Subject: Tender for powered hands, right side, adult

We are the purchasing office of a regional health service. Our limb clinics need a myoelectric hand with self-adapting fingers, on its forearm socket, for people who have lost one hand below the elbow. Their other hand is sound. They have two usable muscle signals, so the fingers must settle round an object by themselves. We expect to order 200 a year.

The hand should look adult: at most 220 mm from wrist face to middle fingertip and 100 mm across the knuckles. It may weigh 700 g, and 950 g with socket and battery. It should close in 1.5 s, press a 35 mm handle with 60 N, and hold a key against the index finger with 12 N. It must also pinch, lift 2 kg by friction, carry a 200 N bag on hooked fingers and bear 500 N when the wearer leans on it. An object must stay held if power fails, and the wearer must still be able to free it. Fingers and thumb should give way to knocks. One charge lasts eight hours with 500 grips.

It works from -10 to 45 °C, in rain and sweat, but is not immersed. ISO 22523 and IEC 60601-1 apply.

It must fit the standard quick-disconnect wrist (32 mm spigot, 43 mm socket ring) and standard skin electrodes, 27 x 18 x 10 mm. Our reference limb is round, 68 mm across, with about 75 mm below the elbow crease. No harness, please.

Our technicians must be able to change a finger with hand tools. We want a mid-priced product: cost counts, but so do repairs.

We understand that you have machining, grinding, sheet-metal work, printing in plastics and metals, and electronics assembly, with outside suppliers for castings, mouldings, gears, laminates, heat treatment and coatings.

**Design reasoning**

**What the hand has to carry**

Sixty newtons on a 35 mm handle is 15 N a finger. The contacts work on levers of up to about 71 mm, so each knuckle needs 1.1 N m after losses. A key grip of 12 N at a thumb 83 mm long needs 1.0 N m. The bag puts 50 N on each finger, and the 500 N lean runs down the palm into the wrist. Holding without power asks for a drive that locks.

**One motor for four fingers**

A motor in each finger is the first alternative. An N20 gearmotor is small enough and, behind a worm, gives the torque, but at only 40 degrees/s. A 90 degree knuckle would take 2.3 s against the 1.5 s allowed. One larger motor geared rigidly to all fingers is fast enough, but the first finger to touch stops the rest.

So one motor drives three bevel differentials: the first splits the torque between two pairs of fingers, the others split each pair. Free fingers go on closing when one has met the object. Cords and a balance beam would do the same, but at a 6 mm radius 1.1 N m pulls a cord with 180 N, and the clinics would have to re-tension it. Gears need no such care.

**Torque and speed from motor to knuckle**

The grip motor is a 22 mm brushless type of 12 W with a 5.3:1 planetary head. A single-start worm drives a 30-tooth bronze wheel, and spur gears add 3:1, so the ratio is 5.3 x 30 x 3 = 477. At 7,080 rpm the knuckle turns at 89 degrees/s and closes in 1.0 s.

At the 4.8 A limit the motor gives 48 mN m. Through head and worm that is 0.048 x 5.3 x 30 x 0.9 x 0.36 = 2.5 N m. Rated at 2.4 N m, that is 1.8 N m at each knuckle. Spur gears and bushes take about a third, which leaves 1.2 N m. Even on the longest lever, 4 x 1.2 / 0.071 = 68 N.

The worm's lead is 2.2 mm on a 10 mm pitch diameter, an angle of 4 degrees. It locks while friction stays above 0.07, so the grease is plain lithium, without PTFE or molybdenum disulphide. Holding costs no current. With a flat battery, a 2 mm key goes in between the middle and ring fingers and turns the worm back.

**Fingers without cords or wires**

Each first segment is a 17.5 mm aluminium barrel at 22 mm pitch. A bevel gear fixed at the knuckle turns a 4 mm shaft in the barrel as the finger bends, and the shaft turns the fingertip through a like gear, 1:1. Both joints fold 90 degrees. The barrel lands on its base at both ends of the knuckle's travel, so no stop loads the teeth.

**Giving way to knocks**

The worm wheel closes the hand through a solid dog, but only a tolerance ring that slips at 0.6 N m connects it the other way. A finger struck from behind folds away at about 4 N, while a bag still pulls against the dog. The thumb's wheel slips on its hub at 3 N m: 3 / 0.083 = 36 N at the tip.

**A thumb set by the other hand**

Pinch and key grip need the thumb in different places. A third motor could swing it, but two muscle signals leave nothing to steer it with, and the wearer has a sound hand. The thumb therefore clicks by hand through 72 degrees in four places. The detent spring presses its wedge with about 15 N/mm x 2.9 mm = 44 N.

Bending is powered: an N20 motor with a 210:1 gearbox lies in the thumb, and its worm walks round a 22-tooth wheel. The current limit gives 1.4 N m. The silicone gaiter over the thumb's root takes an estimated 0.17 N m at its worst, leaving 1.23 / 0.083 = 14.8 N at the tip.

**Frame, wrist and socket**

Frame, gearbox lid and worm housing are 7075-T6. If one frame rail took the whole lean at its drilled section, the direct stress would be 500 / 36 = 14 MPa. Twelve flanged bronze bushes lie between frame and lid, which seven M2 screws close.

The quick-disconnect wrist is bought as a matched set. The limb cup seats in the outer shell at its mouth and again about 64 mm further in, so bending becomes a pair of side forces and the four M4 screws see only pull and twist. Two wings spring over the elbow's bony sides and replace a harness.

**Making 200 a year**

Frames, barrels and bases are milled or turned and anodised. Covers, fingertips and sockets are sintered PA12, since 200 sets would not repay large injection tools. Printing also lets each inner socket follow its limb. The bevel gears are different: 28 a hand is 5,600 a year, all with one tooth form, so they share a toothed cavity for metal injection moulding. The knuckle gears are moulded too, because a hob cannot leave the smooth back that runs under the wiper. Finger and thumb pads, wipers and gaiter are pressed in moulds.

**Power and leads**

Two lithium cells in series, together 7.4 V and 1.1 Ah, hold 8.1 Wh. The electronics at rest should draw under 0.5 W, or 4 Wh in eight hours. That leaves about 30 J for each of 500 grips, of which a 0.3 s stall at 4 A uses 9 J.

A four-way slip ring carries supply and signals through the turning wrist. The thumb's lead is sleeved, held on both sides of its joints, and loops beside the pivot inside the gaiter. While the charger is plugged in, a relay parts both battery poles from hand and electrodes.

**Assembly and service**

The differentials go into the frame first and the lid closes them. Fingers slide in from the front, each held by two M2 screws from below. Worm housing, thumb, wrist, board and covers follow, and the gaiter buttons on last. To change a finger, a technician unbuttons the gaiter, takes off the palm shell and undoes those two screws.

**Check against the brief**

- Size: met, 199 mm long (limit 220) and 89 mm across the knuckles (limit 100).
- Mass: met on estimate, 725 g in all, of which the hand is 530 g. The estimate may be 15% low: about 610 g and 830 g, still inside 700 g and 950 g. The sprung fingertip mounts and the firmer wrist called for below come on top, and must stay within the 90 g that this leaves the hand. To be weighed.
- Closing: met by calculation for the fingers, 1.0 s at unloaded speed. The thumb's full bend would take 60 / 40 = 1.5 s, with no margin. The controller therefore stops its opening 10 degrees short, which narrows the grasp: 50 / 40 = 1.25 s. To be tested.
- Fist and key grip: met by calculation, 68 N and 14.8 N. To be tested.
- Pinch: to be tested. It builds full force only once the free fingers have reached their stops, and one fingertip gives less than with a motor of its own.
- 2 kg by friction: with 68 N on each side of the handle it needs a coefficient of 20 / 136 = 0.15. To be tested. The wrist ratchet holds 2 N m, so a 2 kg load more than 100 mm off the axis turns it. A hot pan could tip that way, so the instructions warn of it and leave hot pans to the sound hand. The hazard stays open: the wrist needs a lock or a stronger ratchet, and the buyer must be asked whether the standard one may change.
- Bag and lean: to be tested. The most loaded gearbox bush should bear about 47 MPa under the bag.
- Holding and release without power: not yet shown. The grip worm needs friction above 0.07 and the thumb's, on 9 mm, above 0.08. The grease's value is to be measured, also under vibration; a worm that creeps needs a finer lead. The key is to be tried at full grip.
- Knocks: met for fingers struck from behind, and for the thumb's bend until it reaches a stop. The thumb's swing clicks on at about 20 N, also only between stops; what the thumb bears on them is to be worked out, and its tip sprung if that is too little. Missed for straight fingers pushed backward, whose tips bear only 30 N on their stops; sideways they have no release. Each fingertip needs a sprung mount beyond the middle joint that yields backward below 30 N, and sideways, yet holds in every grip; the bag hangs on the barrels. Its springs are to be worked out, it will add mass, and the barrels themselves still will not yield these ways.
- Eight hours, temperature and both standards: to be tested.
- Rain and sweat: to be tested. Wipers, gaiter and a bulkhead guard the gearbox, and the main and power boards are to be varnished, but the middle joints, the palm side of the knuckles and the gaps round the button and the battery hatch are open. Seals or drainage for these must be worked out before release.
- Wrist, electrodes and reference limb: met, with a 32 mm spigot, a 43 mm ring, pockets for electrodes of 27 x 18 x 10 mm, and a cup 68 mm across and 78 mm deep for 75 mm of limb. No harness: the wings' hold is to be tested on the limb.
- Finger change with hand tools: met.
- 200 a year: these processes suit it, but the machine hours are still to be added up. Price: not costed.

The sprung fingertip mounts and the firmer wrist are not in the model that follows. We will release no hand to wearers until they have been worked out, fitted and tested.

design.py (build123d, millimetres) builds the pieces and their assembly, and ends with product, the parts list, where each made piece names the folder of its shop programs. Its other words: bodies: what moves as one, the first standing still; joins: how the copies of a body hold; joints: a tree, each at 0 in the pose drawn; stops: copies that meet at the end of a range; couples: gears, screws, belts and cables; followers: pushed along until they touch; springs: their two ends; order: each copy with the way it comes from, and how far; show: about six seconds of the product at work; stands: false if it is held, hung or bolted down; mounted: what a wall, door or bench holds; slings: cloth or cord fast to two bodies; bends: pressed aside as the other moves; carries: the load of its use; yearly: how many are made in a year; spec: the ratings, loads, sizes and flows of such a product; drives: what moves each axis; tools: tool points with their payload; harnesses: wires and cables with their ends, holds and runs, cut to length; tolerances: datums, sizes and fits that matter, by piece. Part 1 of 4:

FILE: design.py
"""Self-adapting myoelectric right hand on its forearm socket.

One motor closes four fingers through a worm and three bevel differentials; a second bends the thumb.
The thumb's swing is set by hand and held by a detent; the wrist turns on the ratchet of its quick-disconnect coupling.
Pieces are drawn in the hand's frame: x from the socket's face to the fingertips, y toward the thumb, z out of the back.
"""
import math
from bisect import bisect
from collections import namedtuple
from functools import cache
from itertools import accumulate

from build123d import *


X, Y, Z = Vector(1, 0, 0), Vector(0, 1, 0), Vector(0, 0, 1)
SIDES = (1, -1)
CUT, KEEP = Mode.SUBTRACT, Mode.INTERSECT
FAR = 200

# ---- Fits and screws
PLAY, RUN, PRESS, BEARING_PRESS, PRINT_PLAY, LEAD_IN = 0.05, 0.04, 0.03, 0.006, 0.25, 0.3
M16, M2, M3, M4 = 1.6, 2, 3, 4
CLEAR = {M16: 1.8, M2: 2.4, M3: 3.4, M4: 4.3}
SUNK = {M2: 4.5, M3: 6.75}
COUNTERBORE, PAN_COUNTERBORE = 4.2, 4.5
PILOT = {1.6: 1.25, 2.2: 1.75}

# ---- Fingers
Finger = namedtuple("Finger", "name y lead length reach size")
FINGER_PITCH, KNUCKLE_X, AXIS_Z = 22, 109, 4
INDEX = Finger("index", 1.5 * FINGER_PITCH, 0, 37, 45.5, "Medium")
MIDDLE = Finger("middle", 0.5 * FINGER_PITCH, 2.8, 39.5, 48, "Long")
RING = Finger("ring", -0.5 * FINGER_PITCH, *INDEX[2:])
LITTLE = Finger("little", -1.5 * FINGER_PITCH, 0, 28, 41.5, "Short")
FINGERS = (INDEX, MIDDLE, RING, LITTLE)
FLEXION = 90
BARREL_D, KNUCKLE_COLLAR, JOINT_COLLAR, CARRIER_COLLAR = 17.5, 9.5, 6.2, 10.5
WAIST_D, STEP_D, STEP_LENGTH, BARREL_BORE, GEAR_ROOM_D = 9, 13, 1.5, 6, 10.4
EAR_R, EAR_IN, EAR_OUT, SPOT_FACE_D = 5, 5.75, 7.5, 10.5
FORK_FLOOR, HOOD_Z, SLIT_FLOOR, TONGUE_R, SMALL_CORNER = 3, 6.1, 4.8, 2.8, 1.55
BEVEL_POCKET, FOLD_FLAT = (2.4, 5.45, 5.2), 6.9
KNUCKLE_SLIT, JOINT_SLIT = (2.9, 7.5), (1.2, 8)  # depth and radius of the arcs in the back of each joint
CHEEK_TOP, CHEEK_SLOPE, CHEEK_POCKET = 7.5, (-8.5, -3.5), 5.4  # the knuckle base's cheeks, which fill the knuckle's arc
GEAR_BACK_R, WIPER_HALF, WIPER_LIP, WIPER_PEG, WIPER_PEGS = 7.9, 5.2, 1.9, (1.5, 1.2), [(-1.5, 3.6 * s) for s in SIDES]
JOINT_SPLIT = 1.7  # how far past the middle joint's pin its two hoods meet
TANG_D, TANG_HALF, TANG_END, BEVEL_SEAT_TOP = 12.4, 1.6, 20, 5.8
TIP_SCREWS, TIP_SCREW_Z = [(17.5, 4.3 * s) for s in SIDES], 4.4
SLEEVE_SCREW_X, SLEEVE_SCREW_Y, SLEEVE_SCREW_Z, SLEEVE_BORE_D, SLEEVE_GAP = (12.2, 10.2), 6.3, 3.4, 3.8, 2 * PRINT_PLAY
TIP_CURL, PAD_DROP, PAD_LENGTH = 16, 6.4, 17
PAD_ROWS = [(-PAD_LENGTH, -6.9, 6.9, -5.6, 5, 2.1, 0), (-11, -7.5, 7.5, -5.7, 5, 2.1, 0), (0, -7, 7, -4.9, 5, 2.1, 0)]
TIP_WALL, POWDER_HOLE, SLEEVE_HOLLOW_D = 1.8, 4, 14
NAIL = (9.5, 3.2, 25)  # its root's distance from the tip and height, and its slope
PIN_D, PIVOT_HEAD_D, PIVOT_HEAD_H, PIVOT_KEY, PIVOT_KEY_DEPTH = 3, 5.6, 1.6, 2, 1
BUSH_D, PIN_THREAD_DEPTH, CAP_THREAD, CAP_RELIEF = 4.5, 6, 4.4, (1.5, 1.2)

# ---- Gears
Gear = namedtuple("Gear", "module teeth width angle")
Ring = namedtuple("Ring", "bore outside width")
BACKLASH, PRESSURE_ANGLE, WORM_MODULE = 0.04, 20, 0.7
PINION, IDLER, KNUCKLE_GEAR = (Gear(0.7, teeth, 3, 25) for teeth in (14, 17, 21))
TRANSFER, RING_GEAR = (Gear(0.5, teeth, 4, PRESSURE_ANGLE) for teeth in (20, 40))
WHEEL, THUMB_WHEEL = (Gear(WORM_MODULE, teeth, 6, PRESSURE_ANGLE) for teeth in (30, 22))
WORM_D, THUMB_WORM_D, LEAD, THROAT = 10, 9, math.pi * WORM_MODULE, WORM_MODULE / 2  # a wheel's rims stand so far above its throat
MITRE_MODULE, MITRE_TEETH, MITRE_D, MITRE_FRONT, MITRE_WEB, MITRE_BACK = 0.75, 12, 9.8, 3.1, 5, 5.7
KEY_FLAT, SHAFT_D, SHOULDER_D, HEXAGON, HEXAGON_LENGTH = FORK_FLOOR - 0.01, 4, 5, 3, 2.5
CAGE_D, CAGE_HALF, CAGE_CORNER = 15, 7, 1.05
CROSS_PIN_D, CROSS_PIN_LENGTH, CROSS_PIN_SHOULDER, KEYWAY = PIN_D - RUN / 2, 16, 7.2, 2
CLUTCH_D, CLUTCH_HALF, CLUTCH_FLOOR, CLUTCH_TAIL_D, CLUTCH_PIN_LENGTH, DOG_WIDTH = 17.5, 12, 11.1, 8.5, 14, 5
TOLERANCE_RING, TOLERANCE_RING_AT = Ring(13.5, CAGE_D + RUN, 4), 6.4
DRAG_SPRING, DRAG_SPRING_FITTED = Ring(4.2, 8, 0.2), 0.3  # DIN 2093 C 8, 0.45 high when free
BEARING_D, BEARING_WIDTH, BEARING_FLANGE, BEARING_SET_BACK = 8, 2, (9.2, 0.6), 0.1  # the gearbox's bushes, which stand back from the disc springs
WORM_BEARING, THUMB_BEARING = Ring(4, 9, 4), Ring(5, 11, 3)  # 638/4-2RS, 618/5
THRUST_BEARING, THRUST_WASHER, THRUST_JOURNAL_D = Ring(6, 12, 4.5), 1.4, 6.012  # F6-12M
GEAR_SHOULDER, COLLAR_D, JOURNAL_D, PINION_JOURNAL_D = 0.2, 6, SHAFT_D + BEARING_PRESS, SHOULDER_D - RUN
SECOND_X = KNUCKLE_X - PINION.module * (KNUCKLE_GEAR.teeth + 2 * IDLER.teeth + PINION.teeth) / 2
FIRST_X = SECOND_X - TRANSFER.module * (RING_GEAR.teeth + TRANSFER.teeth) / 2
WORM_Z = AXIS_Z - (WORM_MODULE * WHEEL.teeth + WORM_D) / 2
Differential = namedtuple("Differential", "x y inner span pinion")  # inner, span: from its middle to its inner bearings and to its pinions
FIRST = Differential(FIRST_X, 0, CLUTCH_HALF + DRAG_SPRING_FITTED, FINGER_PITCH, TRANSFER)
SECONDS = [Differential(SECOND_X, FINGER_PITCH * s, CAGE_HALF + DRAG_SPRING_FITTED, FINGER_PITCH / 2, PINION) for s in SIDES]
DIFFERENTIALS = [FIRST, *SECONDS]

# ---- Frame, lid, worm housing and finger motor
FRAME_REAR, FRAME_WALL, GEARBOX_REAR, FRAME_FRONT, FRAME_BOTTOM, FRAME_FLOOR, FRAME_CORNER = 6.5, 13.5, 57, 102.6, -9, -7.5, 2.1
RAIL_IN, RAIL_OUT, RAIL_TOP, RAIL_WAIST = 11.5, 17.5, 2, ((26, 43), 15.5)
RAIL_Y = (RAIL_IN + RAIL_OUT) / 2
GEARBOX_EDGE = [(GEARBOX_REAR, 27), (63, 27), (77, 38), (90, 38), (93, 39.7), (100.5, 39.7), (FRAME_FRONT, 28)]
BASE_REAR, BASE_FOOT, BASE_SCREW_X, BASE_SCREW_Y, FOLD_R = 92.4, -10, 96.5, 3.65, 9.2
BASE_SCREWS, BASE_THREAD_DEPTH = [(BASE_SCREW_X, f.y + s * BASE_SCREW_Y) for f in FINGERS for s in SIDES], 6.6
LID_ROOF, LID_TOP, LID_SEAT, POST_TOP, POST_D, POST_THREAD_DEPTH = 12.3, 13.3, 8, 15, 6, 5.4
HOUSING_SCREWS = [(x, y * s) for x, y in ((59.8, RAIL_Y), (82, FINGER_PITCH / 2)) for s in SIDES]
LID_SIDE_SCREWS = [(74.5, 31.5 * s) for s in SIDES]
PALM_SCREWS, THUMB_REST = [(SECOND_X, INDEX.y), LID_SIDE_SCREWS[1]], (78.8, 28.5)
LID_SCREWS = [*HOUSING_SCREWS[:2], *LID_SIDE_SCREWS, *((99.4, FINGER_PITCH * k) for k in (1, 0, -1))]
LID_DOWELS, HOUSING_DOWELS, DOWEL_D, DOWEL_LENGTH = [(59.8, 24), (59.8, -23)], [(59.8, 18.5 * s) for s in SIDES], 2, 6
LID_DOWEL_DEPTH, LID_SLOT, LID_LEDGE = 3, 3, 8
LID_BRIDGE_Z, LID_BRIDGE_END = 7.1, 96.5
BOARD_SCREWS = [(23.5, -RAIL_Y), (50, RAIL_Y), (23.5, RAIL_Y)]
HEEL_SCREWS = [(45.5, -RAIL_Y)]
BRACKET_SCREWS, BRACKET_DOWELS, BRACKET_THREAD_DEPTH = [BOARD_SCREWS[2], (38.5, RAIL_Y)], [(34.2, RAIL_Y), (42.8, RAIL_Y)], 7.6
BACK_POSTS = [(16.8, RAIL_Y * s) for s in SIDES]
WRIST_SCREWS, WRIST_DOWELS, WIRE_NOTCH = [(7.5 * s, z) for s in SIDES for z in (0.5, -5.5)], [(12.5 * s, -2.5) for s in SIDES], 3.5
WRIST_DOWEL_DEPTHS = 5, 2.6  # in the frame and in the coupling
MOTOR_D, MOTOR_LENGTH, MOTOR_FACE, MOTOR_PILOT, MOTOR_SHAFT, MOTOR_BOLT_CIRCLE = 22, 38.6, 54, (12, 1.5), (4, 10), 19
SHAFT_ROOT = 2  # how far a gearhead's shaft is drawn into its case
SHAFT_FLAT, SET_SCREW_LENGTH = 0.5, 2.5
MOTOR_SCREWS = [(a * MOTOR_BOLT_CIRCLE / math.sqrt(8), b * MOTOR_BOLT_CIRCLE / math.sqrt(8)) for a in SIDES for b in SIDES]
HOUSING_EDGE, HOUSING_BOTTOM, FLANGE_HALF = [(GEARBOX_REAR, 20.8), (62, 20.8), (68, 13.5), (84.5, 13.5)], -12, 10
TROUGH_D, TROUGH_END, NOSE_D, NOSE_SPAN, NOSE_BORE, END_PLAY = 13.6, 76.3, 11, (75.5, 80.4), 7.8, 0.1
DOWEL_SLIP_D, DOWEL_DEPTH, RELEASE_D, RELEASE_DEPTH = DOWEL_D + PLAY, 4, 3, 2

# ---- Thumb
THUMB_PIVOT, THUMB_DIP, THUMB_SPREAD = (37, 34, -13), 40, 44
THUMB_SWING, SWING_STEP, THUMB_BEND, THUMB_OVERRUN, MOTOR_LEAN = 72, 24, (-38, 22), 3, 23
WHEEL_PHASE, THUMB_WHEEL_PHASE = 180, THUMB_SPREAD + MOTOR_LEAN - 90  # where each wheel faces its worm
THUMB_AXIS = -(WORM_MODULE * THUMB_WHEEL.teeth + THUMB_WORM_D) / 2
THUMB_GEARBOX, THUMB_MOTOR_LENGTH, THUMB_MOTOR_FACE, THUMB_MOTOR_SHAFT = (10, 12, 9), 32, 10.2, (3, 10)  # N20, 24 long, and its encoder
THUMB_EAR_R, THUMB_REAR, THUMB_NOSE, THUMB_THRUST, THUMB_SEAT_END, THUMB_BEARING_AT = 4.5, -7, 17, -5, 3.4, 5.4
THUMB_KEEL, THUMB_HEEL, THUMB_HEEL_TOP, THUMB_WHEEL_ROOM = (-14, -18.7, 2.8), (-10.5, -15.7, 2.3), -7.3, (9, 4.6, -8.5)
THUMB_TANG, THUMB_TANG_SCREWS, THUMB_SCREW_SEAT = (28, THUMB_AXIS + THUMB_GEARBOX[0] / 2 + PLAY, -3, 4), (20.5, 25.5), -1
THUMB_LEAD, THUMB_LEAD_GROOVE = (33.5, -11, -7), (2.4, 2.3, 0.9)  # where the lead leaves the motor, and the room round that place
THUMB_CLUTCH, THUMB_WHEEL_RIM_D, THUMB_WHEEL_HALF, THUMB_HUB_HALF = Ring(8.5, 10, 5), 13, 3.5, 5
THUMB_LUG = (10, 11.6, 4)  # the stop on the thumb's back: its top's reach from the swing axis, its foot's end, its half width
YOKE_R, YOKE_DISC, YOKE_DISC_D, YOKE_SHAFT_D, YOKE_FILLET, YOKE_POCKET = 3, (-10.8, -6.3), 17, 7, 0.4, 6.8
YOKE_CLIP, CLIP_MOUTH, CLIP_EDGE = Ring(5.8, 8.6, 0.8), 5.2, 0.9  # crescent ring H 7
BRACKET_X, BRACKET_STEP, BRACKET_BOSS_R, BRACKET_HEAD_R, BRACKET_FOOT = (20.5, THUMB_PIVOT[0] + YOKE_DISC[0]), 23, 5, 8.5, 45
BRACKET_ARM_Z, BRACKET_FOOT_Z, BRACKET_HUB_D = -18, -17, 13
STOP_R, STOP_PIN, STOP_REACH, STOP_SLOT = 6.2, 289, 2, (2.1, 2.3)
NOTCH_APEX, NOTCH_FLANK, NOTCH_ROOT_R, PLUNGER_NOSE_R = 6.7, 35, 0.8, 1  # the detent's vee, from the swing axis
PLUNGER_X, PLUNGER_D, PLUNGER_SPAN, PLUNGER_TRAVEL, PLUNGER_BOSS_END = 29.6, 6.5, (8.75, 15.5), 1.5, 33.8
LEAD_KEEP, LEAD_KEEP_D, LEAD_LUG = (35.3, 19.6), 2.5, (36.4, 22)  # the thumb's sleeved lead snaps into this open hole of the bracket
SPRING_D, SPRING_WIRE, SPRING_COILS, SPRING_FITTED, SPRING_FREE, SPRING_SEAT, SPRING_ROOM_D = 4.7, 0.9, 8, 11.7, 14.6, 9.75, 5
SKIN, BAND, PAD_EDGE = 0.7, (35, 38), [(38, 3.8), (71, 3.4), (83, 7.5)]
THUMB_RIB, MOTOR_SHROUD = (74, -1, 3), [(8.5, 37.5), (6.9, 47.8)]  # the rib's end, edge and half width; the shroud's radii along x
ROOT_ROWS = [(2, -17, 12, -13.5, 13.5, 2.2), (10, -17.5, 11.8, -12.6, 12.6, 2.3), (20, -14.6, 11.8, -11, 11, 2.3)]
THUMB_ROWS = [(BAND[0], -6.8, 13.2, -10, 10, 2), (45, -5.6, 11.7, -8.6, 8.6, 2), (57, -4.6, 9, -7, 7, 2), (70, -6.7, 7.8, -7.6, 7.6, 2), (83, -7, 7, -7.2, 7.2, 2)]
GAITER_PLAN = [(19.4, FAR), (19.4, 22), (21.5, 6.5), (54, 6.5), (65, 9), (77.5, 16.5), (81.5, 28), (81.5, FAR)]  # the outlines of its hem
GAITER_SIDE = [(10, -FAR), (10, -3), (23, 11), (47, 11.5), (61, 4), (73, -3.8), (87, -17), (87, -FAR)]
GAITER_BEAD, GAITER_STUD = (2.5, 0.7), (3, 4.6, 1.3)  # the neck's bead: width, height; a stud: shank, head, the head's height
FLANK_STUDS, BALL_STUD = [(26, 7.6), (38, 8.2), (49, 6.8), (59, 1), (70, -5.5), (77.6, -12.5)], (22.3, 28)
PALM_STUDS = [(75, 18), (62, 12), (49, 9.5), (36, 9.5), (26, 10.6)]
WINDOW_FLARE = 8  # degrees more on the side of the motor's lead
# The thumb's window: a rounded vee about the swing axis
WINDOW_R, WINDOW_PATH = 12, [(-11.8, 15), (-9.5, 7.5), (-6, 2.5), (0, -0.3), (14, -0.8), (24, 1.8), (31, 6), (36.5, 12.5), (50, 26)]
WINDOW_BAY, WINDOW_BAY_D = (67.5, 26.5), 16  # room for the thumb's band and a fold of the gaiter, fully swung and bent

# ---- Covers: rows of x, y from and to, z from and to, fullness, height of the widest line
WALL, SPLIT_Z, SEAM_GAP, LAP, LAP_WALL = 1.7, -2, 0.2, 1.6, 2.9
COLLAR, COLLAR_TAB, COLLAR_NOTCH, SEAM_X, SEAM_ANGLE = (4.5, 13.2), (15, 9, 11), (1.3, 15.5), 53.8, 15.5
PALM_ROWS = [(COLLAR[0], -22, 22, -19.8, 19.5, 2.1, 0), (8, -24.3, 24.3, -22.4, 20, 2.2, 0.5), (13, -25.7, 27.2, -24.6, 20.4, 2.3, 1), (24, -29.6, 33, -25.2, 20.8, 2.5, 2),
             (34, -34.8, 38, -25.2, 21, 2.7, 3), (43, -39.5, 40.3, -25.2, 21, 2.8, 3), (55, -42.9, 42, -24.7, 21, 3, 3), (74, -44.7, 43.6, -20.5, 20.3, 3.4, 3),
             (90, -45, 44.4, -16, 19.2, (3.7, 4.8), 3), (101, -44.8, 44.6, -14.4, 18.3, (3.9, 5.2), 3), (108, -44.2, 44.1, -13.4, 17.3, (3.9, 5.2), 3),
             (114, -43.5, 43.5, -12.5, 15, (3.9, 5.2), 3)]
THENAR_ROWS = [(17.3, 12, 36, -18, -4, 2.6, -11), (18.5, 9, 39.2, -20.5, 1, 2.9, -11.5), (23, 7, 42.4, -23.5, 4, 2.7, -12), (26, 7, 44.6, -25.4, 4.8, 2.4, -12), (31.5, 7, 47.6, -27.8, 6, 2.3, -12),
               (38, 8, 49, -28.7, 7, 2.3, -12), (44, 9, 48.8, -27.8, 7, 2.3, -12), (53, 13, 44, -23, 6, 2.3, -9), (61, 21, 38, -13, 3, 2.3, -4)]
# The crests of the gaiter's two folds: x, y and z in the yoke's frame, the way that the fold stands round y, and its droop. Round the web
GAITER_FOLDS = [[(-9, 1, 13.8, 108, 0), (-2.5, 2, 19.2, 100, 0), (5.5, 3.2, 20.4, 86, 10), (13.5, 5.3, 17.8, 72, 20), (21.5, 8, 14.6, 60, 22), (28, 10.5, 8.8, 38, 14),
                 (32, 11.4, 0, 0, 4), (29.2, 10.8, -8.6, -38, 0), (23.5, 10, -13, -64, 0), (17, 9.5, -13.6, -88, 0), (11, 9.3, -10.2, -105, 0)],
                [(-10, -4.8, 13.8, 108, 0), (-3, -3.8, 20, 100, 0), (5, -2, 22.2, 86, 10), (13.5, 0.6, 20, 72, 20), (21, 4, 14.6, 58, 22), (27, 6.8, 8.6, 38, 14),
                 (31, 7.6, 0, 0, 4), (28, 6.6, -8.4, -38, 0), (22.5, 5.7, -13, -64, 0), (16.5, 5.2, -14.6, -86, 0), (10.5, 5, -12.6, -102, 0)]]
FOLD_SECTION = (1.25, 1.5, 8)  # the crest's radius; half the width at the foot, which lies so far below it
THENAR_WALL = 1.3
KNUCKLE_EDGE = [(94, -46), (101, -44.2), (105.5, -41.3), (108.2, -35), (109.8, -21), (111.3, -3), (111.9, 11), (111.3, 26), (109.8, 36), (107.3, 41.2), (103, 43.9), (96, 45.6)]
KNUCKLE_NOSE = [(-25, -16), (-16, -7), (-7, -1.8), (2, 0), (11, 0.2), (20, -2.5), (29, -8)]  # z, and how far the edge stands forward there
ARCH_R, VALLEY_R, VALLEY_X, VALLEY_SLOPE, VALLEYS = 9.6, 12, 94, 12.5, [(FINGER_PITCH, 18.6), (0, 18.9), (-FINGER_PITCH, 18.6)]
COVER_SCREWS, COVER_SCREW_Z = [(90, 26.5), (90, -30)], 17.4
PALM_PAD = (90.5, -15.5, 11, 16, 50, 2)  # x and z of its seat, slope, length, width, thickness
BULKHEAD, RELEASE_PLUG = (95.6, 96.8), (4, 5, 1.2)  # the wall round the gearbox; the plug's shank length, head diameter and height
PALM_PAD_CORNER = 5
HOLLOW_AT, HOLLOW_R = (73, LITTLE.y, -23.5), 9.5  # where the little finger lies in the fist
BUTTON_X, RIM_D, LENS_D, RIM_SEAT, RIM_TOP = 35.7, 22, 18, 20.2, 21.5
RIM_SKIRT_D, RIM_BOTTOM, LENS_SKIRT_D, LENS_RECESS_D, LENS_UNDERSIDE = 20, 18.6, 19.6, 17.6, 17.8
SWITCH_BODY, SWITCH_HEIGHT, SWITCH_STROKE, BUTTON_GAP = (4.2, 2.8, 1.4), 1.9, 0.55, 0.05  # KMR2: it closes after 0.25, then its soft plunger gives
BUTTON_CUSHION, BUTTON_CUSHION_Y, CUSHION_CORNER = (4, 3, 2.5), 7, 1
BUTTON_BOARD, BUTTON_SCREW_Y = (17, 32, 0.8), 13
BUTTON_BOARD_TOP, BUTTON_TRAVEL = LENS_UNDERSIDE - BUTTON_GAP - SWITCH_HEIGHT, BUTTON_GAP + SWITCH_STROKE
BOARD_OUTLINE, BOARD_THICKNESS, BOARD_HOLE = [(19.5, -20), (56, -20), (56, 26), (27, 26), (19.5, 19)], 1.6, 2.2

# ---- Wrist and socket
COUPLING_D, COUPLING_FACE, WRIST_RING_D = 38, 0.3, 43
SPIGOT_D, SPIGOT_END, COUPLING_BOSS_D, CUP_D, CUP_FLOOR, COAX_D = 32, -11.7, 30, 27, 3, 8.5
COAX_OUTLET, LOCK_RACE_X, LOCK_BALL_D = FRAME_REAR + 1.5, -7, 2
RING_FLOOR, RING_SEAT, RING_GROOVES, PLUG_D, PLUG_BACK = SPIGOT_END - PLAY, -14, (-11, -6), 22, -21
SOCKET_END, SOCKET_WALL, LIMB_Y = -185, 1.7, -9
SOCKET_ROWS = [(SOCKET_END, -55.5, 37.5, -46.5, 46.5, 2), (-170, -55.4, 37.4, -45.7, 45.7, 2), (-135, -55.2, 37.2, -39.5, 39.5, 2), (-90, -41, 27, -32, 32, 2),
               (-39, -30.3, 24, -27.3, 27.3, 2.25), (-30, -28.6, 23.7, -26.4, 26.4, 2.22), (-4, -24.1, 23.4, -23.7, 23.7, 2), (0, -23.2, 23, -23.1, 23.1, 2)]
LINER_SEAT, LIMB_R, LINER_WALL, LINER_TUBE, LINER_SPIGOT = (87.5, 15), 34, 1.5, (19, 44), 2
LINER_SCREW_ANGLES, LINER_SCREW_AT, LINER_SCREW_R, LINER_BOSS_D, LINER_INSERT = range(45, 360, 90), 10, 45.8, 9.5, Ring(M4, 5, 4)
FAR_SEAT_D, FAR_SEAT_X, FAR_COLLAR, FAR_SEAT_GAP = 60, (-121.4, -119.4), (62, 66.5), 24  # the ring that steadies the cup's far end; its gaps pass the electrodes' leads
LINER_WING, LINER_WING_HALF, WING_WALL = [(40, -LINER_WALL), (39, -18), (31, -38), (32.5, -45)], (22, 10), 2  # radii along the limb; half widths at root and tip
ELECTRODE, ELECTRODE_X, ELECTRODE_R = (27, 18, 10), SOCKET_END + 33, LIMB_R - 1.5
BATTERY, BATTERY_AT, BATTERY_CUSHION, CUSHION_ROOM = (62, 15, 35), (-70, -13.5, -17.5), (36, 13, 2), 1.4
HATCH, HATCH_Y, HATCH_SCREWS, BATTERY_PILLARS = (76, 35), -5, [(-104.8, -29.5), (-35.2, -21)], (-83, -57)
POWER_BOARD, POWER_BOARD_AT, POWER_BOARD_SCREWS = (54, 20, 1.6), (-67, 7, 13), [(23.5 * s, 0) for s in SIDES]
PANEL_Y, PANEL_Z, PANEL_HOLE, PANEL_DEPTH, PANEL_X, PANEL_NUT = (19.5, 22), -7, 8, 13, (-70, -92), (11, 2.5)  # switch and charging jack
WRIST_HEIGHT = -SOCKET_ROWS[0][1]


# ---- Helpers for sketches and features
def aim(at, way, across=None):
    """The place at a point whose z runs along way."""
    return Plane(at, x_dir=across, z_dir=way).location


def around_x(angle, radius=1.0):
    """A vector square to x, turned from the thumb's side toward the palm."""
    return Vector(0, math.cos(math.radians(angle)), -math.sin(math.radians(angle))) * radius


def polar(radius, angle, z=0):
    return Vector(radius * math.cos(angle), radius * math.sin(angle), z)


def outline(points, plane=Plane.XY, corner=0):
    with BuildSketch(plane) as sketch:
        turning = sum(a[0] * b[1] - a[1] * b[0] for a, b in zip(points, [*points[1:], points[0]]))
        Polygon(*(points if turning > 0 else points[::-1]), align=None)
        if corner:
            fillet(sketch.vertices(), corner)
    return sketch.sketch


def slab(xs, ys, zs, corner=0, mode=Mode.ADD, plane=Plane.XY):
    """Extrudes a rectangle between two heights."""
    (x0, x1), (y0, y1), (z0, z1) = sorted(xs), sorted(ys), sorted(zs)
    return extrude(outline([(x0, y0), (x1, y0), (x1, y1), (x0, y1)], plane.offset(z0), corner), z1 - z0, dir=plane.z_dir, mode=mode)


def boss(diameter, at, way, length, mode=Mode.ADD):
    return extrude(Face(Wire.make_circle(diameter / 2, Plane(at, z_dir=way))), length, dir=way, mode=mode)


def bore(diameter, at, way, depth):
    boss(diameter, at, way, depth, CUT)


def countersink(size, at, way, above=0.0):
    """A 90 degree seat whose rim lies at a point, with its clearance hole."""
    rim, hole = SUNK[size] / 2, CLEAR[size] / 2
    points = [(0, -above - 0.01), (rim, -above - 0.01), (rim, 0), (hole, rim - hole), (hole, 3.2), (0, 3.2)]
    revolve(aim(at, way) * outline(points, Plane.XZ), Axis(at, way), mode=CUT)


def hexagon(flats, z):
    with BuildSketch(Plane.XY.offset(z)) as sketch:
        RegularPolygon(flats / 2, 6, major_radius=False)
    return sketch.sketch


def both(half, middle=0):
    return middle - half, middle + half


def stepped(start, *steps, ends=(LEAD_IN, LEAD_IN)):
    """The outline (radius, z) of a turned piece from start upward; each step is a diameter and where it ends."""
    points = []
    for diameter, end in steps:
        rise = diameter / 2 - points[-1][0] if points else 0
        if -0.1 < rise < 0:  # a press seat begins and ends in a cone
            points[-1] = (points[-1][0], start - LEAD_IN)
        points += [(diameter / 2, start + LEAD_IN * (0 < rise < 0.1)), (diameter / 2, end)]
        start = end
    (r0, z0), (r1, z1) = points[0], points[-1]
    first = [(r0 - ends[0], z0), (r0, z0 + ends[0])] if ends[0] else points[:1]
    last = [(r1, z1 - ends[1]), (r1 - ends[1], z1)] if ends[1] else points[-1:]
    return first + points[1:-1] + last


def turn(profile, hole=0, place=Location(), mode=Mode.ADD):
    """Revolves such an outline about z."""
    points = [(hole / 2, profile[0][1]), *profile, (hole / 2, profile[-1][1])]
    revolve(place * outline(points, Plane.XZ), Axis.Z.located(place), mode=mode)


def brick(size, corner):
    with BuildPart() as part:
        slab(both(size[0] / 2), both(size[1] / 2), (0, size[2]), corner)
    return part.part


ALONG_X = aim((0, 0, 0), X, Y)
SIDE_VIEW = Plane.XZ  # its z is -y


# ---- Helpers for teeth
def toothed(teeth, flank, root, phase=0.0, z=0):
    """A gear's outline. flank: three (radius, half angle of the tooth) from the foot of the involute to the tip."""
    edges, pitch = [], 2 * math.pi / teeth
    for k in range(teeth):
        middle = math.radians(phase) + k * pitch
        rise, fall = ([polar(r, middle + s * half, z) for r, half in flank] for s in (-1, 1))
        foot = [polar(root, middle + a, z) for a in (-flank[0][1], flank[0][1], pitch - flank[0][1])]
        edges += [Edge.make_line(foot[0], rise[0]), Edge.make_three_point_arc(*rise), Edge.make_line(rise[2], fall[2]),
                  Edge.make_three_point_arc(*fall[::-1]), Edge.make_line(fall[0], foot[1]), Edge.make_line(foot[1], foot[2])]
    return Face(Wire(edges))


def tip_diameter(gear):
    return gear.module * (gear.teeth + 2)


def spur(gear, z, phase):
    module, teeth, _, angle = gear
    pitch = module * teeth / 2
    base = pitch * math.cos(math.radians(angle))
    involute = lambda r: math.tan(math.acos(base / r)) - math.acos(base / r)
    flank = [(r, math.pi / 2 / teeth - BACKLASH / 2 / pitch + involute(pitch) - involute(r)) for r in (max(base, pitch - module), pitch, pitch + module)]
    return toothed(teeth, flank, pitch - 1.25 * module, phase, z)


def spur_teeth(gear, phase=0.0, middle=0):
    extrude(spur(gear, middle - gear.width / 2, phase), gear.width)


def mitre_section(z):
    """The cut through a mitre gear's teeth at z from the apex of its cones."""
    pitch, cone = math.pi / 4, MITRE_MODULE * MITRE_TEETH / math.sqrt(2)
    base = math.asin(math.sin(pitch) * math.cos(math.radians(PRESSURE_ANGLE)))
    involute = lambda a: math.acos(math.cos(a) / math.cos(base)) / math.sin(base) - math.acos(math.tan(base) / math.tan(a))
    half = math.pi / 2 / MITRE_TEETH - BACKLASH / (MITRE_MODULE * MITRE_TEETH)
    flank = [(z * math.tan(a), half + involute(pitch) - involute(a)) for a in (base, pitch, pitch + math.atan(MITRE_MODULE / cone))]
    return toothed(MITRE_TEETH, flank, z * math.tan(pitch - math.atan(1.25 * MITRE_MODULE / cone)), 0, z)


def wheel_diameter(gear):
    return tip_diameter(gear) + 2 * THROAT


def wheel_gap(gear, worm_d, z):
    """The gap on +x, at z from a wheel's middle, that a right-handed worm rolls out."""
    pitch, worm, slope, flanks = gear.module * gear.teeth / 2, worm_d / 2, math.tan(math.radians(gear.angle)), []
    for s in SIDES:
        flank = []
        for radius in (worm + gear.module, worm, worm - 1.1 * gear.module):
            height = math.sqrt(max(radius ** 2 - z ** 2, (worm - (1.1 + 0.8 * (radius < worm)) * gear.module) ** 2))
            radius, out = math.hypot(height, z), worm - height
            along = s * (LEAD / 4 + BACKLASH / 2 - (radius - worm) * slope) + gear.module / 2 * math.atan(z / height)
            touch = -out / (s * slope * height / radius + gear.module / 2 * z / radius ** 2)
            flank.append((math.hypot(touch, pitch + out), math.atan2(touch, pitch + out) + (along - touch) / pitch))
        root = pitch + worm - math.sqrt((worm + 1.25 * gear.module) ** 2 - z ** 2)
        flanks.append([polar(*at, z) for at in ((root, flank[0][1]), *flank)])
    a, b = flanks
    return Face(Wire([Edge.make_line(a[0], a[1]), Edge.make_three_point_arc(*a[1:]), Edge.make_line(a[3], b[3]),
                      Edge.make_three_point_arc(*b[:0:-1]), Edge.make_line(b[1], b[0]), Edge.make_line(b[0], a[0])]))


def wheel_teeth(gear, worm_d, phase):
    """Cuts a blank's throat and its teeth, which wrap round the worm; a gap lies at this angle."""
    Torus((gear.module * gear.teeth + worm_d) / 2, worm_d / 2 - gear.module, mode=CUT)
    gap = loft([wheel_gap(gear, worm_d, (gear.width + 0.2) * k / 6) for k in range(-3, 4)], mode=Mode.PRIVATE)
    with PolarLocations(0, gear.teeth, phase):
        add(gap, mode=CUT, clean=False)


def worm_thread(pitch_d, span):
    """Cuts a single right-handed start; at z = 0 the groove lies on +x."""
    slope = math.tan(math.radians(PRESSURE_ANGLE))
    half = lambda r: LEAD / 4 + BACKLASH / 2 + (r - pitch_d / 2) * slope
    root, top = pitch_d / 2 - 1.25 * WORM_MODULE, pitch_d / 2 + 1.2 * WORM_MODULE
    gap = outline([(root, -half(root)), (top, -half(top)), (top, half(top)), (root, half(root))], Plane.XZ)
    groove = sweep(gap, Edge.make_helix(LEAD, LEAD, pitch_d / 2), is_frenet=True, mode=Mode.PRIVATE)
    for k in range(math.floor(span[0] / LEAD - 0.4), math.ceil(span[1] / LEAD + 0.4)):
        add(Pos(0, 0, k * LEAD) * groove, mode=CUT, clean=False)


def worm_blank(profile, pitch_d, span):
    """Chamfers both ends of a worm down to its root, so that the thread runs out with no feather edge."""
    top, depth, points = (pitch_d + 2 * WORM_MODULE) / 2, 2.5 * WORM_MODULE, []
    for r, z in profile:
        way = {(top, span[0]): 1, (top, span[1]): -1}.get((r, z))
        points += [(r - depth, z), (r, z + way * depth)][::way] if way else [(r, z)]
    return points[:1] + [b for a, b in zip(points, points[1:]) if math.dist(a, b) > 1e-6]


def idler_of(finger):
    return IDLER._replace(teeth=IDLER.teeth + round(finger.lead / IDLER.module))


def idler_x(finger):
    return -IDLER.module * (KNUCKLE_GEAR.teeth + idler_of(finger).teeth) / 2


def idler_floor(finger):
    return -tip_diameter(idler_of(finger)) / 2 - 0.3


# ---- Helpers for sculpted bodies
def section(x, y0, y1, z0, z1, n, mid, slope, side):
    """The outline across X at x: y0 to y1 wide at height mid, z0 to z1 high. n: 2 an ellipse, 3 full, 6 nearly square; (above, below) if they differ. Both halves lean in from mid by slope, the draft."""
    y, half, edges = (y0 + y1) / 2, (y1 - y0) / 2, []
    for high, power in zip((z1 - mid, z0 - mid), n if isinstance(n, tuple) else (n, n)):
        if abs(high) < 1e-6:
            edges.append(Edge.make_line((x, y1, mid), (x, y0, mid)))
            continue
        lean = min(slope * abs(high), 0.6 * half)
        turns = [k * math.pi / 400 for k in range(401)]
        rise = [abs(math.sin(t)) ** (2 / power) if 0 < k < 400 else 0 for k, t in enumerate(turns)]
        fine = [Vector(x, y + (half - lean * r) * math.copysign(abs(math.cos(t)) ** (2 / power), math.cos(t)), mid + high * r) for t, r in zip(turns, rise)]
        run = [0, *accumulate((b - a).length for a, b in zip(fine, fine[1:]))]
        spots = [(bisect(run, s := run[-1] * k / 12) - 1, s) for k in range(1, 12)]
        points = [fine[0], *(fine[i] + (fine[i + 1] - fine[i]) * ((s - run[i]) / (run[i + 1] - run[i])) for i, s in spots), fine[-1]]
        ways = [Vector(0, -lean, way * high).normalized() * (run[-1] / 12) for way in (1, -1)]
        edges.append(Edge.make_spline(points, ways, parameters=list(range(13)), scale=False))
    return Wire([edges[side < 0], Edge.make_line((x, y0, mid), (x, y1, mid))] if side else edges)


def rounded(s, depth, how):
    """Rows that close the end s over depth: a "dome", a barrel about "y" or "z" (which narrows at its tip, for draft), or "flat" with an edge of that radius."""
    x, y0, y1, z0, z1, n, mid = s
    y, out = (y0 + y1) / 2, []
    for f in (0.12, 0.2, 0.3, 0.4, 0.5, 0.6, 0.7, 0.8, 0.87, 0.93, 0.97, 0.99, 1):
        fy, fz = {"dome": (f, f), "y": (1, f), "z": (f, 1 - (1 - f) ** 4 * 1.3), "flat": (1, 1)}[how]
        edge = abs(depth) * (1 - f) * (how == "flat")
        out.append((x + depth * (1 - math.sqrt(1 - f * f)), y + (y0 - y) * fy + edge, y + (y1 - y) * fy - edge, mid + (z0 - mid) * fz + edge, mid + (z1 - mid) * fz - edge, n, mid))
    return out


def even(rows):
    """Rows at even steps, on curves that pass through the given ones and never overshoot them: a loft through uneven sections bulges."""
    flat = [(*r[:5], *(r[5] if isinstance(r[5], tuple) else (r[5], r[5])), r[6]) for r in rows]
    steps = [math.hypot(b[0] - a[0], max(abs(v - u) for u, v in zip(a[1:5], b[1:5]))) for a, b in zip(flat, flat[1:])]
    rates = [[(v - u) / h for u, v in zip(a, b)] for a, b, h in zip(flat, flat[1:], steps)]
    slopes = [rates[0], *([2 * p * q / (p + q) if p * q > 0 else 0 for p, q in zip(a, b)] for a, b in zip(rates, rates[1:])), rates[-1]]
    out, count = [], min(max(round(sum(steps) / 15), 20), 40)
    for i in range(count):
        s, k = i * sum(steps) / (count - 1), 0
        while k < len(steps) - 1 and s > steps[k]:
            s, k = s - steps[k], k + 1
        t, h = s / steps[k], steps[k]
        r = [(1 + 2 * t) * (1 - t) ** 2 * a + t * (1 - t) ** 2 * h * p + t * t * (3 - 2 * t) * b + t * t * (t - 1) * h * q for a, b, p, q in zip(flat[k], flat[k + 1], slopes[k], slopes[k + 1])]
        out.append((*r[:5], (r[5], r[6]), r[7]))
    return out


def laid(rows, wall, start, end, past):
    rows = [(*r[:5], r[5] if len(r) > 5 else 2.5, r[6] if len(r) > 6 else (r[3] + r[4]) / 2) for r in rows]
    if wall:
        slope = lambda k, i: (rows[min(k + 1, len(rows) - 1)][i] - rows[max(k - 1, 0)][i]) / (rows[min(k + 1, len(rows) - 1)][0] - rows[max(k - 1, 0)][0])
        rows = [(r[0], *(r[i] + wall * math.hypot(1, slope(k, i)) * (1 if i % 2 else -1) for i in range(1, 5)), *r[5:]) for k, r in enumerate(rows)]
    for way, how in ((1, start), (-1, end)):
        first, rest = (rows[0], rows[1:]) if way > 0 else (rows[-1], rows[-2::-1])
        first = (first[0] + way * (wall if how else -past * bool(wall)), *first[1:])
        rows = ((rounded(first, way * max(how[0] - wall, 1), how[1]) if how else [first]) + rest)[::way]
    return even(rows)


def body(rows, wall=0.0, start=None, end=None, side=0, past=1.0, draft=1.5, at=Plane.XY):
    """A smooth solid along X through rows (x, y0, y1, z0, z1, n, mid); n and mid may be left off; mid = z0 (a flat bottom) is for solid bodies with square or dome ends only.
    start, end: (depth, "dome", "y", "z" or "flat") closes that end inside the first or last x, round or with an edge radius, and the next row lies further in than depth; None cuts it square and leaves it open.
    With wall: the room inside, which runs past an open end. side: 1 or -1 gives only what lies above or below mid; a room then reaches 1 past it, so that a half shell is the one less the other. at: where X, Y and Z lie."""
    rows = [(*r[:6], r[6] - side * bool(wall)) for r in laid(rows, wall, start, end, past)]
    near = [(rows[max(k - 1, 0)], rows[min(k + 1, len(rows) - 1)]) for k in range(len(rows))]
    steep = [min(math.hypot(1, max(abs(b[1] - a[1]), abs(b[2] - a[2])) / (b[0] - a[0])), 4) for a, b in near]
    return Solid.make_loft([at * section(*r, math.tan(math.radians(draft)) * s, side) for r, s in zip(rows, steep)])


# ---- Outlines of turned pieces
DOME = [(PIVOT_HEAD_D / 2, 0), (PIVOT_HEAD_D / 2, 0.4), (2.25, 1.12), (1.45, PIVOT_HEAD_H)]
PIN_LENGTH = 2 * (EAR_OUT + PLAY)
PIN_SHANK = stepped(-PIN_LENGTH, (PIN_D - RUN, 0), ends=(LEAD_IN, 0))
CAP_SHANK = stepped(-CAP_THREAD, (M2, -CAP_RELIEF[1]), (CAP_RELIEF[0], 0), ends=(LEAD_IN, 0))
PIVOT_BUSH = stepped(0, (BUSH_D + PRESS, EAR_OUT - EAR_IN))
BUSH_FLANGE, SHAFT_BUSH_SET_BACK, SHOULDER_TOLERANCE = 0.5, 0.05, 0.05
SHAFT_BUSH = stepped(SHAFT_BUSH_SET_BACK, (8, BUSH_FLANGE), (BARREL_BORE + PRESS, 4), ends=(0, LEAD_IN))
GEARBOX_BUSH = stepped(0, BEARING_FLANGE, (BEARING_D, BEARING_WIDTH - BEARING_SET_BACK), ends=(0, 0.1))
THRUST_BUSH = stepped(-BUSH_FLANGE, (5.5, 0), (BUSH_D + PRESS, THUMB_THRUST - THUMB_REAR), ends=(0, LEAD_IN))
CAGE = stepped(-CAGE_HALF, (CAGE_D - 0.1, -2.5), (CAGE_D + PRESS, 2.5), (CAGE_D - 0.1, CAGE_HALF))
CROSS_PIN = stepped(-CROSS_PIN_LENGTH / 2, (CROSS_PIN_D, CROSS_PIN_LENGTH / 2))
DOG_SPAN = (-CAGE_HALF, -WHEEL.width / 2 - 0.2)
CLUTCH_CAGE = stepped(-CLUTCH_HALF, (CLUTCH_TAIL_D, DOG_SPAN[0]), (CLUTCH_D, DOG_SPAN[1]), (CAGE_D - RUN, TOLERANCE_RING_AT), (TOLERANCE_RING.bore, TOLERANCE_RING_AT + TOLERANCE_RING.width + PLAY),
                      (CAGE_D - RUN, CLUTCH_FLOOR), ends=(0, LEAD_IN))
WHEEL_BLANK = stepped(DOG_SPAN[0], (CLUTCH_D, -WHEEL.width / 2), (wheel_diameter(WHEEL), WHEEL.width / 2), (CLUTCH_D, CLUTCH_HALF), ends=(0, 1))
THUMB_WHEEL_BLANK = stepped(-THUMB_WHEEL_HALF, (THUMB_WHEEL_RIM_D, -THUMB_WHEEL.width / 2), (wheel_diameter(THUMB_WHEEL), THUMB_WHEEL.width / 2), (THUMB_WHEEL_RIM_D, THUMB_WHEEL_HALF), ends=(0, 0))
THUMB_HUB = stepped(-THUMB_HUB_HALF, (THUMB_CLUTCH.outside - RUN, -(THUMB_CLUTCH.width + PLAY) / 2), (THUMB_CLUTCH.bore, (THUMB_CLUTCH.width + PLAY) / 2), (THUMB_CLUTCH.outside - RUN, THUMB_HUB_HALF))
WORM_SPAN, WORM_SET_SCREW, WORM_NECK, WORM_SOCKET = both(4.7), -8.1, (WORM_D - 3 * WORM_MODULE, -6.4), 9
THRUST_SEAT, WORM_SHOULDER = MOTOR_FACE + MOTOR_PILOT[1] - FIRST_X, NOSE_SPAN[0] - FIRST_X
WORM = stepped(THRUST_SEAT + 0.5, (THRUST_JOURNAL_D, THRUST_SEAT + THRUST_BEARING.width), (WORM_D, WORM_NECK[1]), (WORM_NECK[0], WORM_SPAN[0]),
               (WORM_D + 2 * WORM_MODULE, WORM_SPAN[1]), (SHOULDER_D, WORM_SHOULDER), (JOURNAL_D, WORM_SHOULDER + WORM_BEARING.width + 0.5))
WORM = worm_blank(WORM, WORM_D, WORM_SPAN)
THUMB_WORM_SPAN, THUMB_WORM_SET_SCREW, THUMB_WORM_NECK_D = (THUMB_THRUST + BUSH_FLANGE + PLAY, 4.9), 3.4, 6.2
THUMB_WORM = stepped(THUMB_REAR - PLAY, (PIN_D - RUN, THUMB_WORM_SPAN[0]), (THUMB_WORM_D + 2 * WORM_MODULE, THUMB_WORM_SPAN[1]), (THUMB_WORM_NECK_D, THUMB_BEARING_AT),
                     (THUMB_BEARING.bore + BEARING_PRESS, THUMB_BEARING_AT + THUMB_BEARING.width + 0.5))
THUMB_WORM_SOCKET = THUMB_WORM[-1][1] - THUMB_WORM[0][1] - PIN_THREAD_DEPTH
THUMB_WORM = worm_blank(THUMB_WORM, THUMB_WORM_D, THUMB_WORM_SPAN)
CLIP_FACE = BRACKET_X[0] - THUMB_PIVOT[0]
CLIP_GROOVE = CLIP_FACE - YOKE_CLIP.width - PLAY
YOKE = stepped(CLIP_GROOVE - CLIP_EDGE, (YOKE_SHAFT_D - RUN, CLIP_GROOVE), (YOKE_CLIP[0], CLIP_FACE), (YOKE_SHAFT_D - RUN, YOKE_DISC[0]), (YOKE_DISC_D, YOKE_R), ends=(LEAD_IN, 0))
PLUNGER = stepped(NOTCH_APEX + PLUNGER_NOSE_R / math.sin(math.radians(NOTCH_FLANK)) - PLUNGER_NOSE_R, (PLUNGER_D - RUN, PLUNGER_SPAN[1]), ends=(0, LEAD_IN))
RIM = stepped(RIM_BOTTOM, (RIM_SKIRT_D - 0.1, RIM_SEAT), (RIM_D, RIM_TOP), ends=(0.2, 0.5))
LENS = stepped(BUTTON_BOARD_TOP + BUTTON_TRAVEL, (LENS_SKIRT_D, RIM_BOTTOM), (LENS_D - 0.2, RIM_TOP - 0.1), ends=(0, LEAD_IN))
TIP_CARRIER = stepped(-TONGUE_R, (BARREL_D, CARRIER_COLLAR), (TANG_D, TANG_END), ends=(0, 0.5))


def barrel_outline(finger):
    collar = finger.length - JOINT_COLLAR
    return stepped(-EAR_R, (BARREL_D, KNUCKLE_COLLAR), (WAIST_D, collar - STEP_LENGTH), (STEP_D, collar), (BARREL_D, finger.length + EAR_R), ends=(0, 0))


def finger_shaft_outline(finger):
    start = MITRE_BACK - HEXAGON_LENGTH
    return stepped(start, (SHAFT_D - RUN, finger.length - start), ends=(0.7, 0.7))


def pinion_shaft_outline(differential):
    _, _, inner, span, pinion = differential
    near, far = both(pinion.width / 2, span)
    return stepped(MITRE_BACK - HEXAGON_LENGTH, (SHAFT_D - RUN, inner), (PINION_JOURNAL_D, inner + BEARING_WIDTH + PLAY), (COLLAR_D, near), (tip_diameter(pinion), far),
                   (COLLAR_D, far + GEAR_SHOULDER - PLAY), (PINION_JOURNAL_D, far + GEAR_SHOULDER + BEARING_WIDTH), ends=(0.7, LEAD_IN))


# ---- Gears and shafts
@cache
def mitre_teeth():
    with BuildPart() as teeth:
        loft([mitre_section(MITRE_FRONT), mitre_section(MITRE_WEB)], ruled=True)
    return teeth.part


@cache
def mitre_blank():
    """The chamfer on its back leads it into a cage's window or a finger's fork."""
    with BuildPart() as gear:
        add(mitre_teeth())
        boss(MITRE_D, (0, 0, 0), Z, MITRE_BACK, KEEP)
        turn(stepped(MITRE_WEB, (MITRE_D, MITRE_BACK), ends=(0, LEAD_IN)))
    return gear.part


def make_drive_mitre():
    with BuildPart() as gear:
        add(mitre_blank())
        extrude(hexagon(HEXAGON, 0), MITRE_BACK, mode=CUT)
    return gear.part


def make_planet_mitre():
    with BuildPart() as gear:
        add(mitre_blank())
        bore(PIN_D + PLAY, (0, 0, 0), Z, MITRE_BACK)
    return gear.part


def make_joint_mitre():
    """Its flat bears on a shoulder of the knuckle base or the tip carrier."""
    with BuildPart() as gear:
        add(make_planet_mitre())
        slab((KEY_FLAT, FAR), both(FAR), both(FAR), mode=CUT)
    return gear.part


def make_knuckle_gear(hole=PIN_D):
    """Its flat keys it to the floor of the barrel's fork. Its back, which the bent finger lays bare, is a smooth rim that runs under the wiper."""
    pitch = 2 * math.pi / KNUCKLE_GEAR.teeth
    back = lambda end: outline([(0, 0), (BARREL_D, 0), (0, 2 * BARREL_D), tuple(polar(BARREL_D, end))[:2]])
    with BuildPart() as gear:
        with BuildSketch():
            add(spur(KNUCKLE_GEAR, 0, 180))
            with BuildSketch(mode=CUT):
                add(back(math.pi - pitch / 2))
                Circle(GEAR_BACK_R, mode=CUT)
            with BuildSketch():
                add(back(math.pi - pitch))
                Circle(GEAR_BACK_R, mode=KEEP)
        extrude(amount=KNUCKLE_GEAR.width / 2, both=True)
        slab((KEY_FLAT, FAR), both(FAR), both(FAR), mode=CUT)
        Hole(hole / 2)
    return gear.part


def make_idler(finger=INDEX):
    with BuildPart() as gear:
        spur_teeth(idler_of(finger), 180)
        Hole(BUSH_D / 2)
    return gear.part


def make_large_idler():
    return make_idler(MIDDLE)


def make_ring_gear():
    """Its keyways take the tenons of the cross pin."""
    with BuildPart() as gear:
        spur_teeth(RING_GEAR)
        Hole(CAGE_D / 2)
        slab(both(CROSS_PIN_LENGTH / 2 + 0.1), both(KEYWAY / 2), both(FAR), mode=CUT)
    return gear.part


def make_cross_pin():
    """The planets' axle. It slides into the cage; the ring gear shuts it in and drives it by the flats of a tenon at each end"""
    with BuildPart() as pin:
        turn(CROSS_PIN)
        for end in SIDES:
            for s in SIDES:
                slab(both(PIN_D), (s * (KEYWAY - RUN) / 2, s * PIN_D), (end * CROSS_PIN_SHOULDER, end * CROSS_PIN_LENGTH), mode=CUT)
    return pin.part

def beside_dog(way, core, z):
    """All round a core but one dog, whose driving flank lies on +x and whose body lies toward way along y."""
    with BuildSketch(Plane.XY.offset(z)) as waste:
        Circle(CLUTCH_D)
        Circle(core / 2, mode=CUT)
        with Locations((CLUTCH_D / 2, way * DOG_WIDTH / 2)):
            Rectangle(CLUTCH_D + 1, DOG_WIDTH, mode=CUT)
    return waste.sketch


def make_worm_wheel():
    """A cup over the first differential. Its dog closes the hand; only the tolerance ring's friction opens it, so a knock folds the fingers away."""
    with BuildPart() as gear:
        turn(WHEEL_BLANK, DRAG_SPRING.bore)
        extrude(beside_dog(1, CLUTCH_TAIL_D, -WHEEL.width / 2), -CAGE_HALF, mode=CUT)
        bore(CAGE_D, (0, 0, CLUTCH_FLOOR), -Z, FAR)
        wheel_teeth(WHEEL, WORM_D, WHEEL_PHASE)
    return gear.part


def make_thumb_wheel():
    """A full ring that only the tolerance ring's friction holds on its hub, so it meshes wherever a knock leaves it."""
    with BuildPart() as gear:
        turn(THUMB_WHEEL_BLANK, THUMB_CLUTCH.outside)
        chamfer(gear.edges().filter_by(GeomType.CIRCLE).group_by(Axis.Z)[-1].sort_by(SortBy.RADIUS)[0], LEAD_IN)
        wheel_teeth(THUMB_WHEEL, THUMB_WORM_D, THUMB_WHEEL_PHASE)
    return gear.part


def make_thumb_hub():
    """The yoke's cheeks lie in the slots of its ends and key it."""
    with BuildPart() as hub:
        turn(THUMB_HUB, PIN_D)
        for s in SIDES:
            slab(both(FAR), both(YOKE_R + PLAY / 2), (s * THUMB_WHEEL_HALF, s * FAR), mode=CUT)
    return hub.part


def make_finger_worm():
    """With a flat battery, a 2 mm key goes in between the middle and ring fingers, turns it and frees the grip."""
    with BuildPart() as worm:
        turn(WORM)
        bore(MOTOR_SHAFT[0], (0, 0, WORM[0][1]), Z, WORM_SOCKET)
        bore(M2, (0, 0, WORM_SET_SCREW), X, WORM_D)
        extrude(hexagon(PIVOT_KEY, WORM[-1][1]), -RELEASE_DEPTH, mode=CUT)
        worm_thread(WORM_D, WORM_SPAN)
    return worm.part


def make_thumb_worm():
    with BuildPart() as worm:
        turn(THUMB_WORM)
        bore(THUMB_MOTOR_SHAFT[0], (0, 0, THUMB_WORM[-1][1]), -Z, THUMB_WORM_SOCKET)
        bore(M2, (0, 0, THUMB_WORM_SET_SCREW), X, WORM_D)
        Hole(M2 / 2)
        worm_thread(THUMB_WORM_D, THUMB_WORM_SPAN)
    return worm.part


def hexagon_end(start):
    with BuildSketch(Plane.XY.offset(start)) as waste:
        Circle(SHAFT_D)
        RegularPolygon((HEXAGON - RUN) / 2, 6, major_radius=False, mode=CUT)
    return waste.sketch


def make_output_pinion(differential=SECONDS[0]):
    pinion = differential.pinion
    with BuildPart() as shaft:
        turn([(r, z) for r, z in pinion_shaft_outline(differential) if r <= COLLAR_D / 2])
        spur_teeth(pinion, 90 + 180 / pinion.teeth, differential.span)
        extrude(hexagon_end(MITRE_BACK), -HEXAGON_LENGTH, mode=CUT)
    return shaft.part


def make_transfer_pinion():
    return make_output_pinion(FIRST)


def make_differential_cage(profile=CAGE):
    with BuildPart() as cage:
        turn(profile, SHAFT_D)
        slab(both(EAR_IN), both(EAR_IN), both(CAGE_D), CAGE_CORNER, CUT, SIDE_VIEW)
        bore(PIN_D, (-CAGE_D, 0, 0), X, 2 * CAGE_D)
    return cage.part


def make_clutch_cage():
    with BuildPart() as cage:
        add(make_differential_cage(CLUTCH_CAGE))
        extrude(beside_dog(-1, CAGE_D - RUN, DOG_SPAN[1]), -CAGE_HALF, mode=CUT)
    return cage.part


def finger_shaft(finger):
    with BuildPart() as shaft:
        turn(finger_shaft_outline(finger))
        extrude(hexagon_end(MITRE_BACK), -HEXAGON_LENGTH, mode=CUT)
        extrude(hexagon_end(finger.length - MITRE_BACK), HEXAGON_LENGTH, mode=CUT)
    return shaft.part


def make_pivot_bush():
    with BuildPart() as bush:
        turn(PIVOT_BUSH, PIN_D)
    return bush.part


def make_shaft_bush():
    with BuildPart() as bush:
        turn(SHAFT_BUSH, SHAFT_D)
    return bush.part


def make_gearbox_bush():
    """The most loaded one bears 30 MPa at the full grip, and 47 under a bag of 200 N on hooked fingers."""
    with BuildPart() as bush:
        turn(GEARBOX_BUSH, SHOULDER_D)
    return bush.part


def make_thrust_bush():
    """Its flange takes the thumb worm's gripping thrust; a screw in the worm's end takes a push from behind."""
    with BuildPart() as bush:
        turn(THRUST_BUSH, PIN_D)
    return bush.part


def domed(shank):
    with BuildPart() as pin:
        with BuildSketch(Plane.XZ):
            with BuildLine():
                Polyline(DOME[3], (0, PIVOT_HEAD_H), (0, shank[0][1]), *shank, *DOME[:2])
                ThreePointArc(*DOME[1:])
            make_face()
        revolve(axis=Axis.Z)
        extrude(hexagon(PIVOT_KEY, PIVOT_HEAD_H), -PIVOT_KEY_DEPTH, mode=CUT)
    return pin.part


def make_pivot_pin():
    with BuildPart() as pin:
        add(domed(PIN_SHANK))
        bore(M2, (0, 0, -PIN_LENGTH), Z, PIN_THREAD_DEPTH)
    return pin.part


def make_pivot_cap():
    return domed(CAP_SHANK)


# ---- Fingers: each piece lies along x from the joint that it turns on
def slit(x, way, size):
    """The arc in the back of a joint, cut into the piece that lies toward way."""
    depth, radius = size
    bore(2 * radius, (x + way * (depth - radius), 0, SLIT_FLOOR), Z, BARREL_D)


def slotted_base(finger):
    """The straight finger's hood rests on its cheeks, and the folded finger's flat on its chin."""
    rear, screw_x = (x - KNUCKLE_X - finger.lead for x in (BASE_REAR, BASE_SCREW_X))
    depth, radius = KNUCKLE_SLIT
    with BuildPart() as base:
        with BuildSketch(SIDE_VIEW) as side:
            add(outline([(rear, BASE_FOOT), (-FOLD_R, BASE_FOOT), (-FOLD_R, -FOLD_R), (-FOLD_FLAT, -FOLD_R), (-FOLD_FLAT, -TONGUE_R), (TONGUE_R, -TONGUE_R), (TONGUE_R, CHEEK_TOP),
                         (CHEEK_SLOPE[1], CHEEK_TOP), (CHEEK_SLOPE[0], TONGUE_R), (rear, TONGUE_R)]))
            fillet(side.vertices().group_by(Axis.X)[-1].sort_by(Axis.Y)[0], TONGUE_R)
        extrude(amount=EAR_IN - PLAY, both=True)
        fillet(base.edges().filter_by(Axis.Z).group_by(Axis.X)[0], FRAME_CORNER + 0.1)
        with BuildSketch(Plane.XY.offset(TONGUE_R)):
            Rectangle(FAR, FAR, align=(Align.MIN, Align.CENTER))
            with Locations((depth - radius, 0)):
                Circle(radius - RUN / 2, mode=CUT)
        extrude(amount=CHEEK_TOP, mode=CUT)
        slab((-FORK_FLOOR, BARREL_D), (-BARREL_D, CHEEK_POCKET), (0.02 - MITRE_FRONT, -BARREL_D), SMALL_CORNER, CUT, SIDE_VIEW)
        slab(both(FAR), both(IDLER.width / 2 + 0.1), (idler_floor(INDEX), FAR), mode=CUT)
        if finger.lead:  # a larger idler
            slab((-FAR, CHEEK_SLOPE[0]), both(IDLER.width / 2 + 0.1), (idler_floor(finger), FAR), SMALL_CORNER, CUT)
        for x in (0, idler_x(finger)):
            bore(PIN_D, (x, -EAR_IN, 0), Y, 2 * EAR_IN)
        for s in SIDES:
            bore(M2, (screw_x, s * BASE_SCREW_Y, BASE_FOOT), Z, BASE_THREAD_DEPTH)
    return base.part


def make_knuckle_base(finger=INDEX):
    with BuildPart() as base:
        add(slotted_base(finger))
        for x, y in WIPER_PEGS:
            bore(WIPER_PEG[0], (x, y, CHEEK_TOP), -Z, CHEEK_TOP - CHEEK_POCKET + LEAD_IN)
    return base.part


def make_long_knuckle_base():
    return make_knuckle_base(MIDDLE)


def make_knuckle_wiper():
    """The dark arc of each knuckle: it roofs the gear's slot, fills the cover's arch and wipes the gear's rim."""
    (depth, radius), rear, crown = KNUCKLE_SLIT, CHEEK_SLOPE[1], ARCH_R - 0.1
    with BuildPart() as wiper:
        turn([(crown, rear), (crown, 0), (BARREL_D / 2, depth)], 0, ALONG_X)
        slab(both(FAR), both(WIPER_HALF), (CHEEK_TOP, FAR), mode=KEEP)
        boss(2 * (radius - PLAY), (depth - radius, 0, 0), Z, FAR, KEEP)
        with BuildSketch(SIDE_VIEW):
            Circle(tip_diameter(KNUCKLE_GEAR) / 2 + 0.2)
            with Locations((WIPER_LIP, 0)):
                Rectangle(FAR, FAR, align=(Align.MIN, Align.CENTER), mode=CUT)
            Circle(GEAR_BACK_R + RUN)
        extrude(amount=KNUCKLE_GEAR.width / 2 + 0.1, both=True, mode=CUT)
        for x, y in WIPER_PEGS:
            boss(WIPER_PEG[0], (x, y, CHEEK_TOP), -Z, WIPER_PEG[1])
    return wiper.part
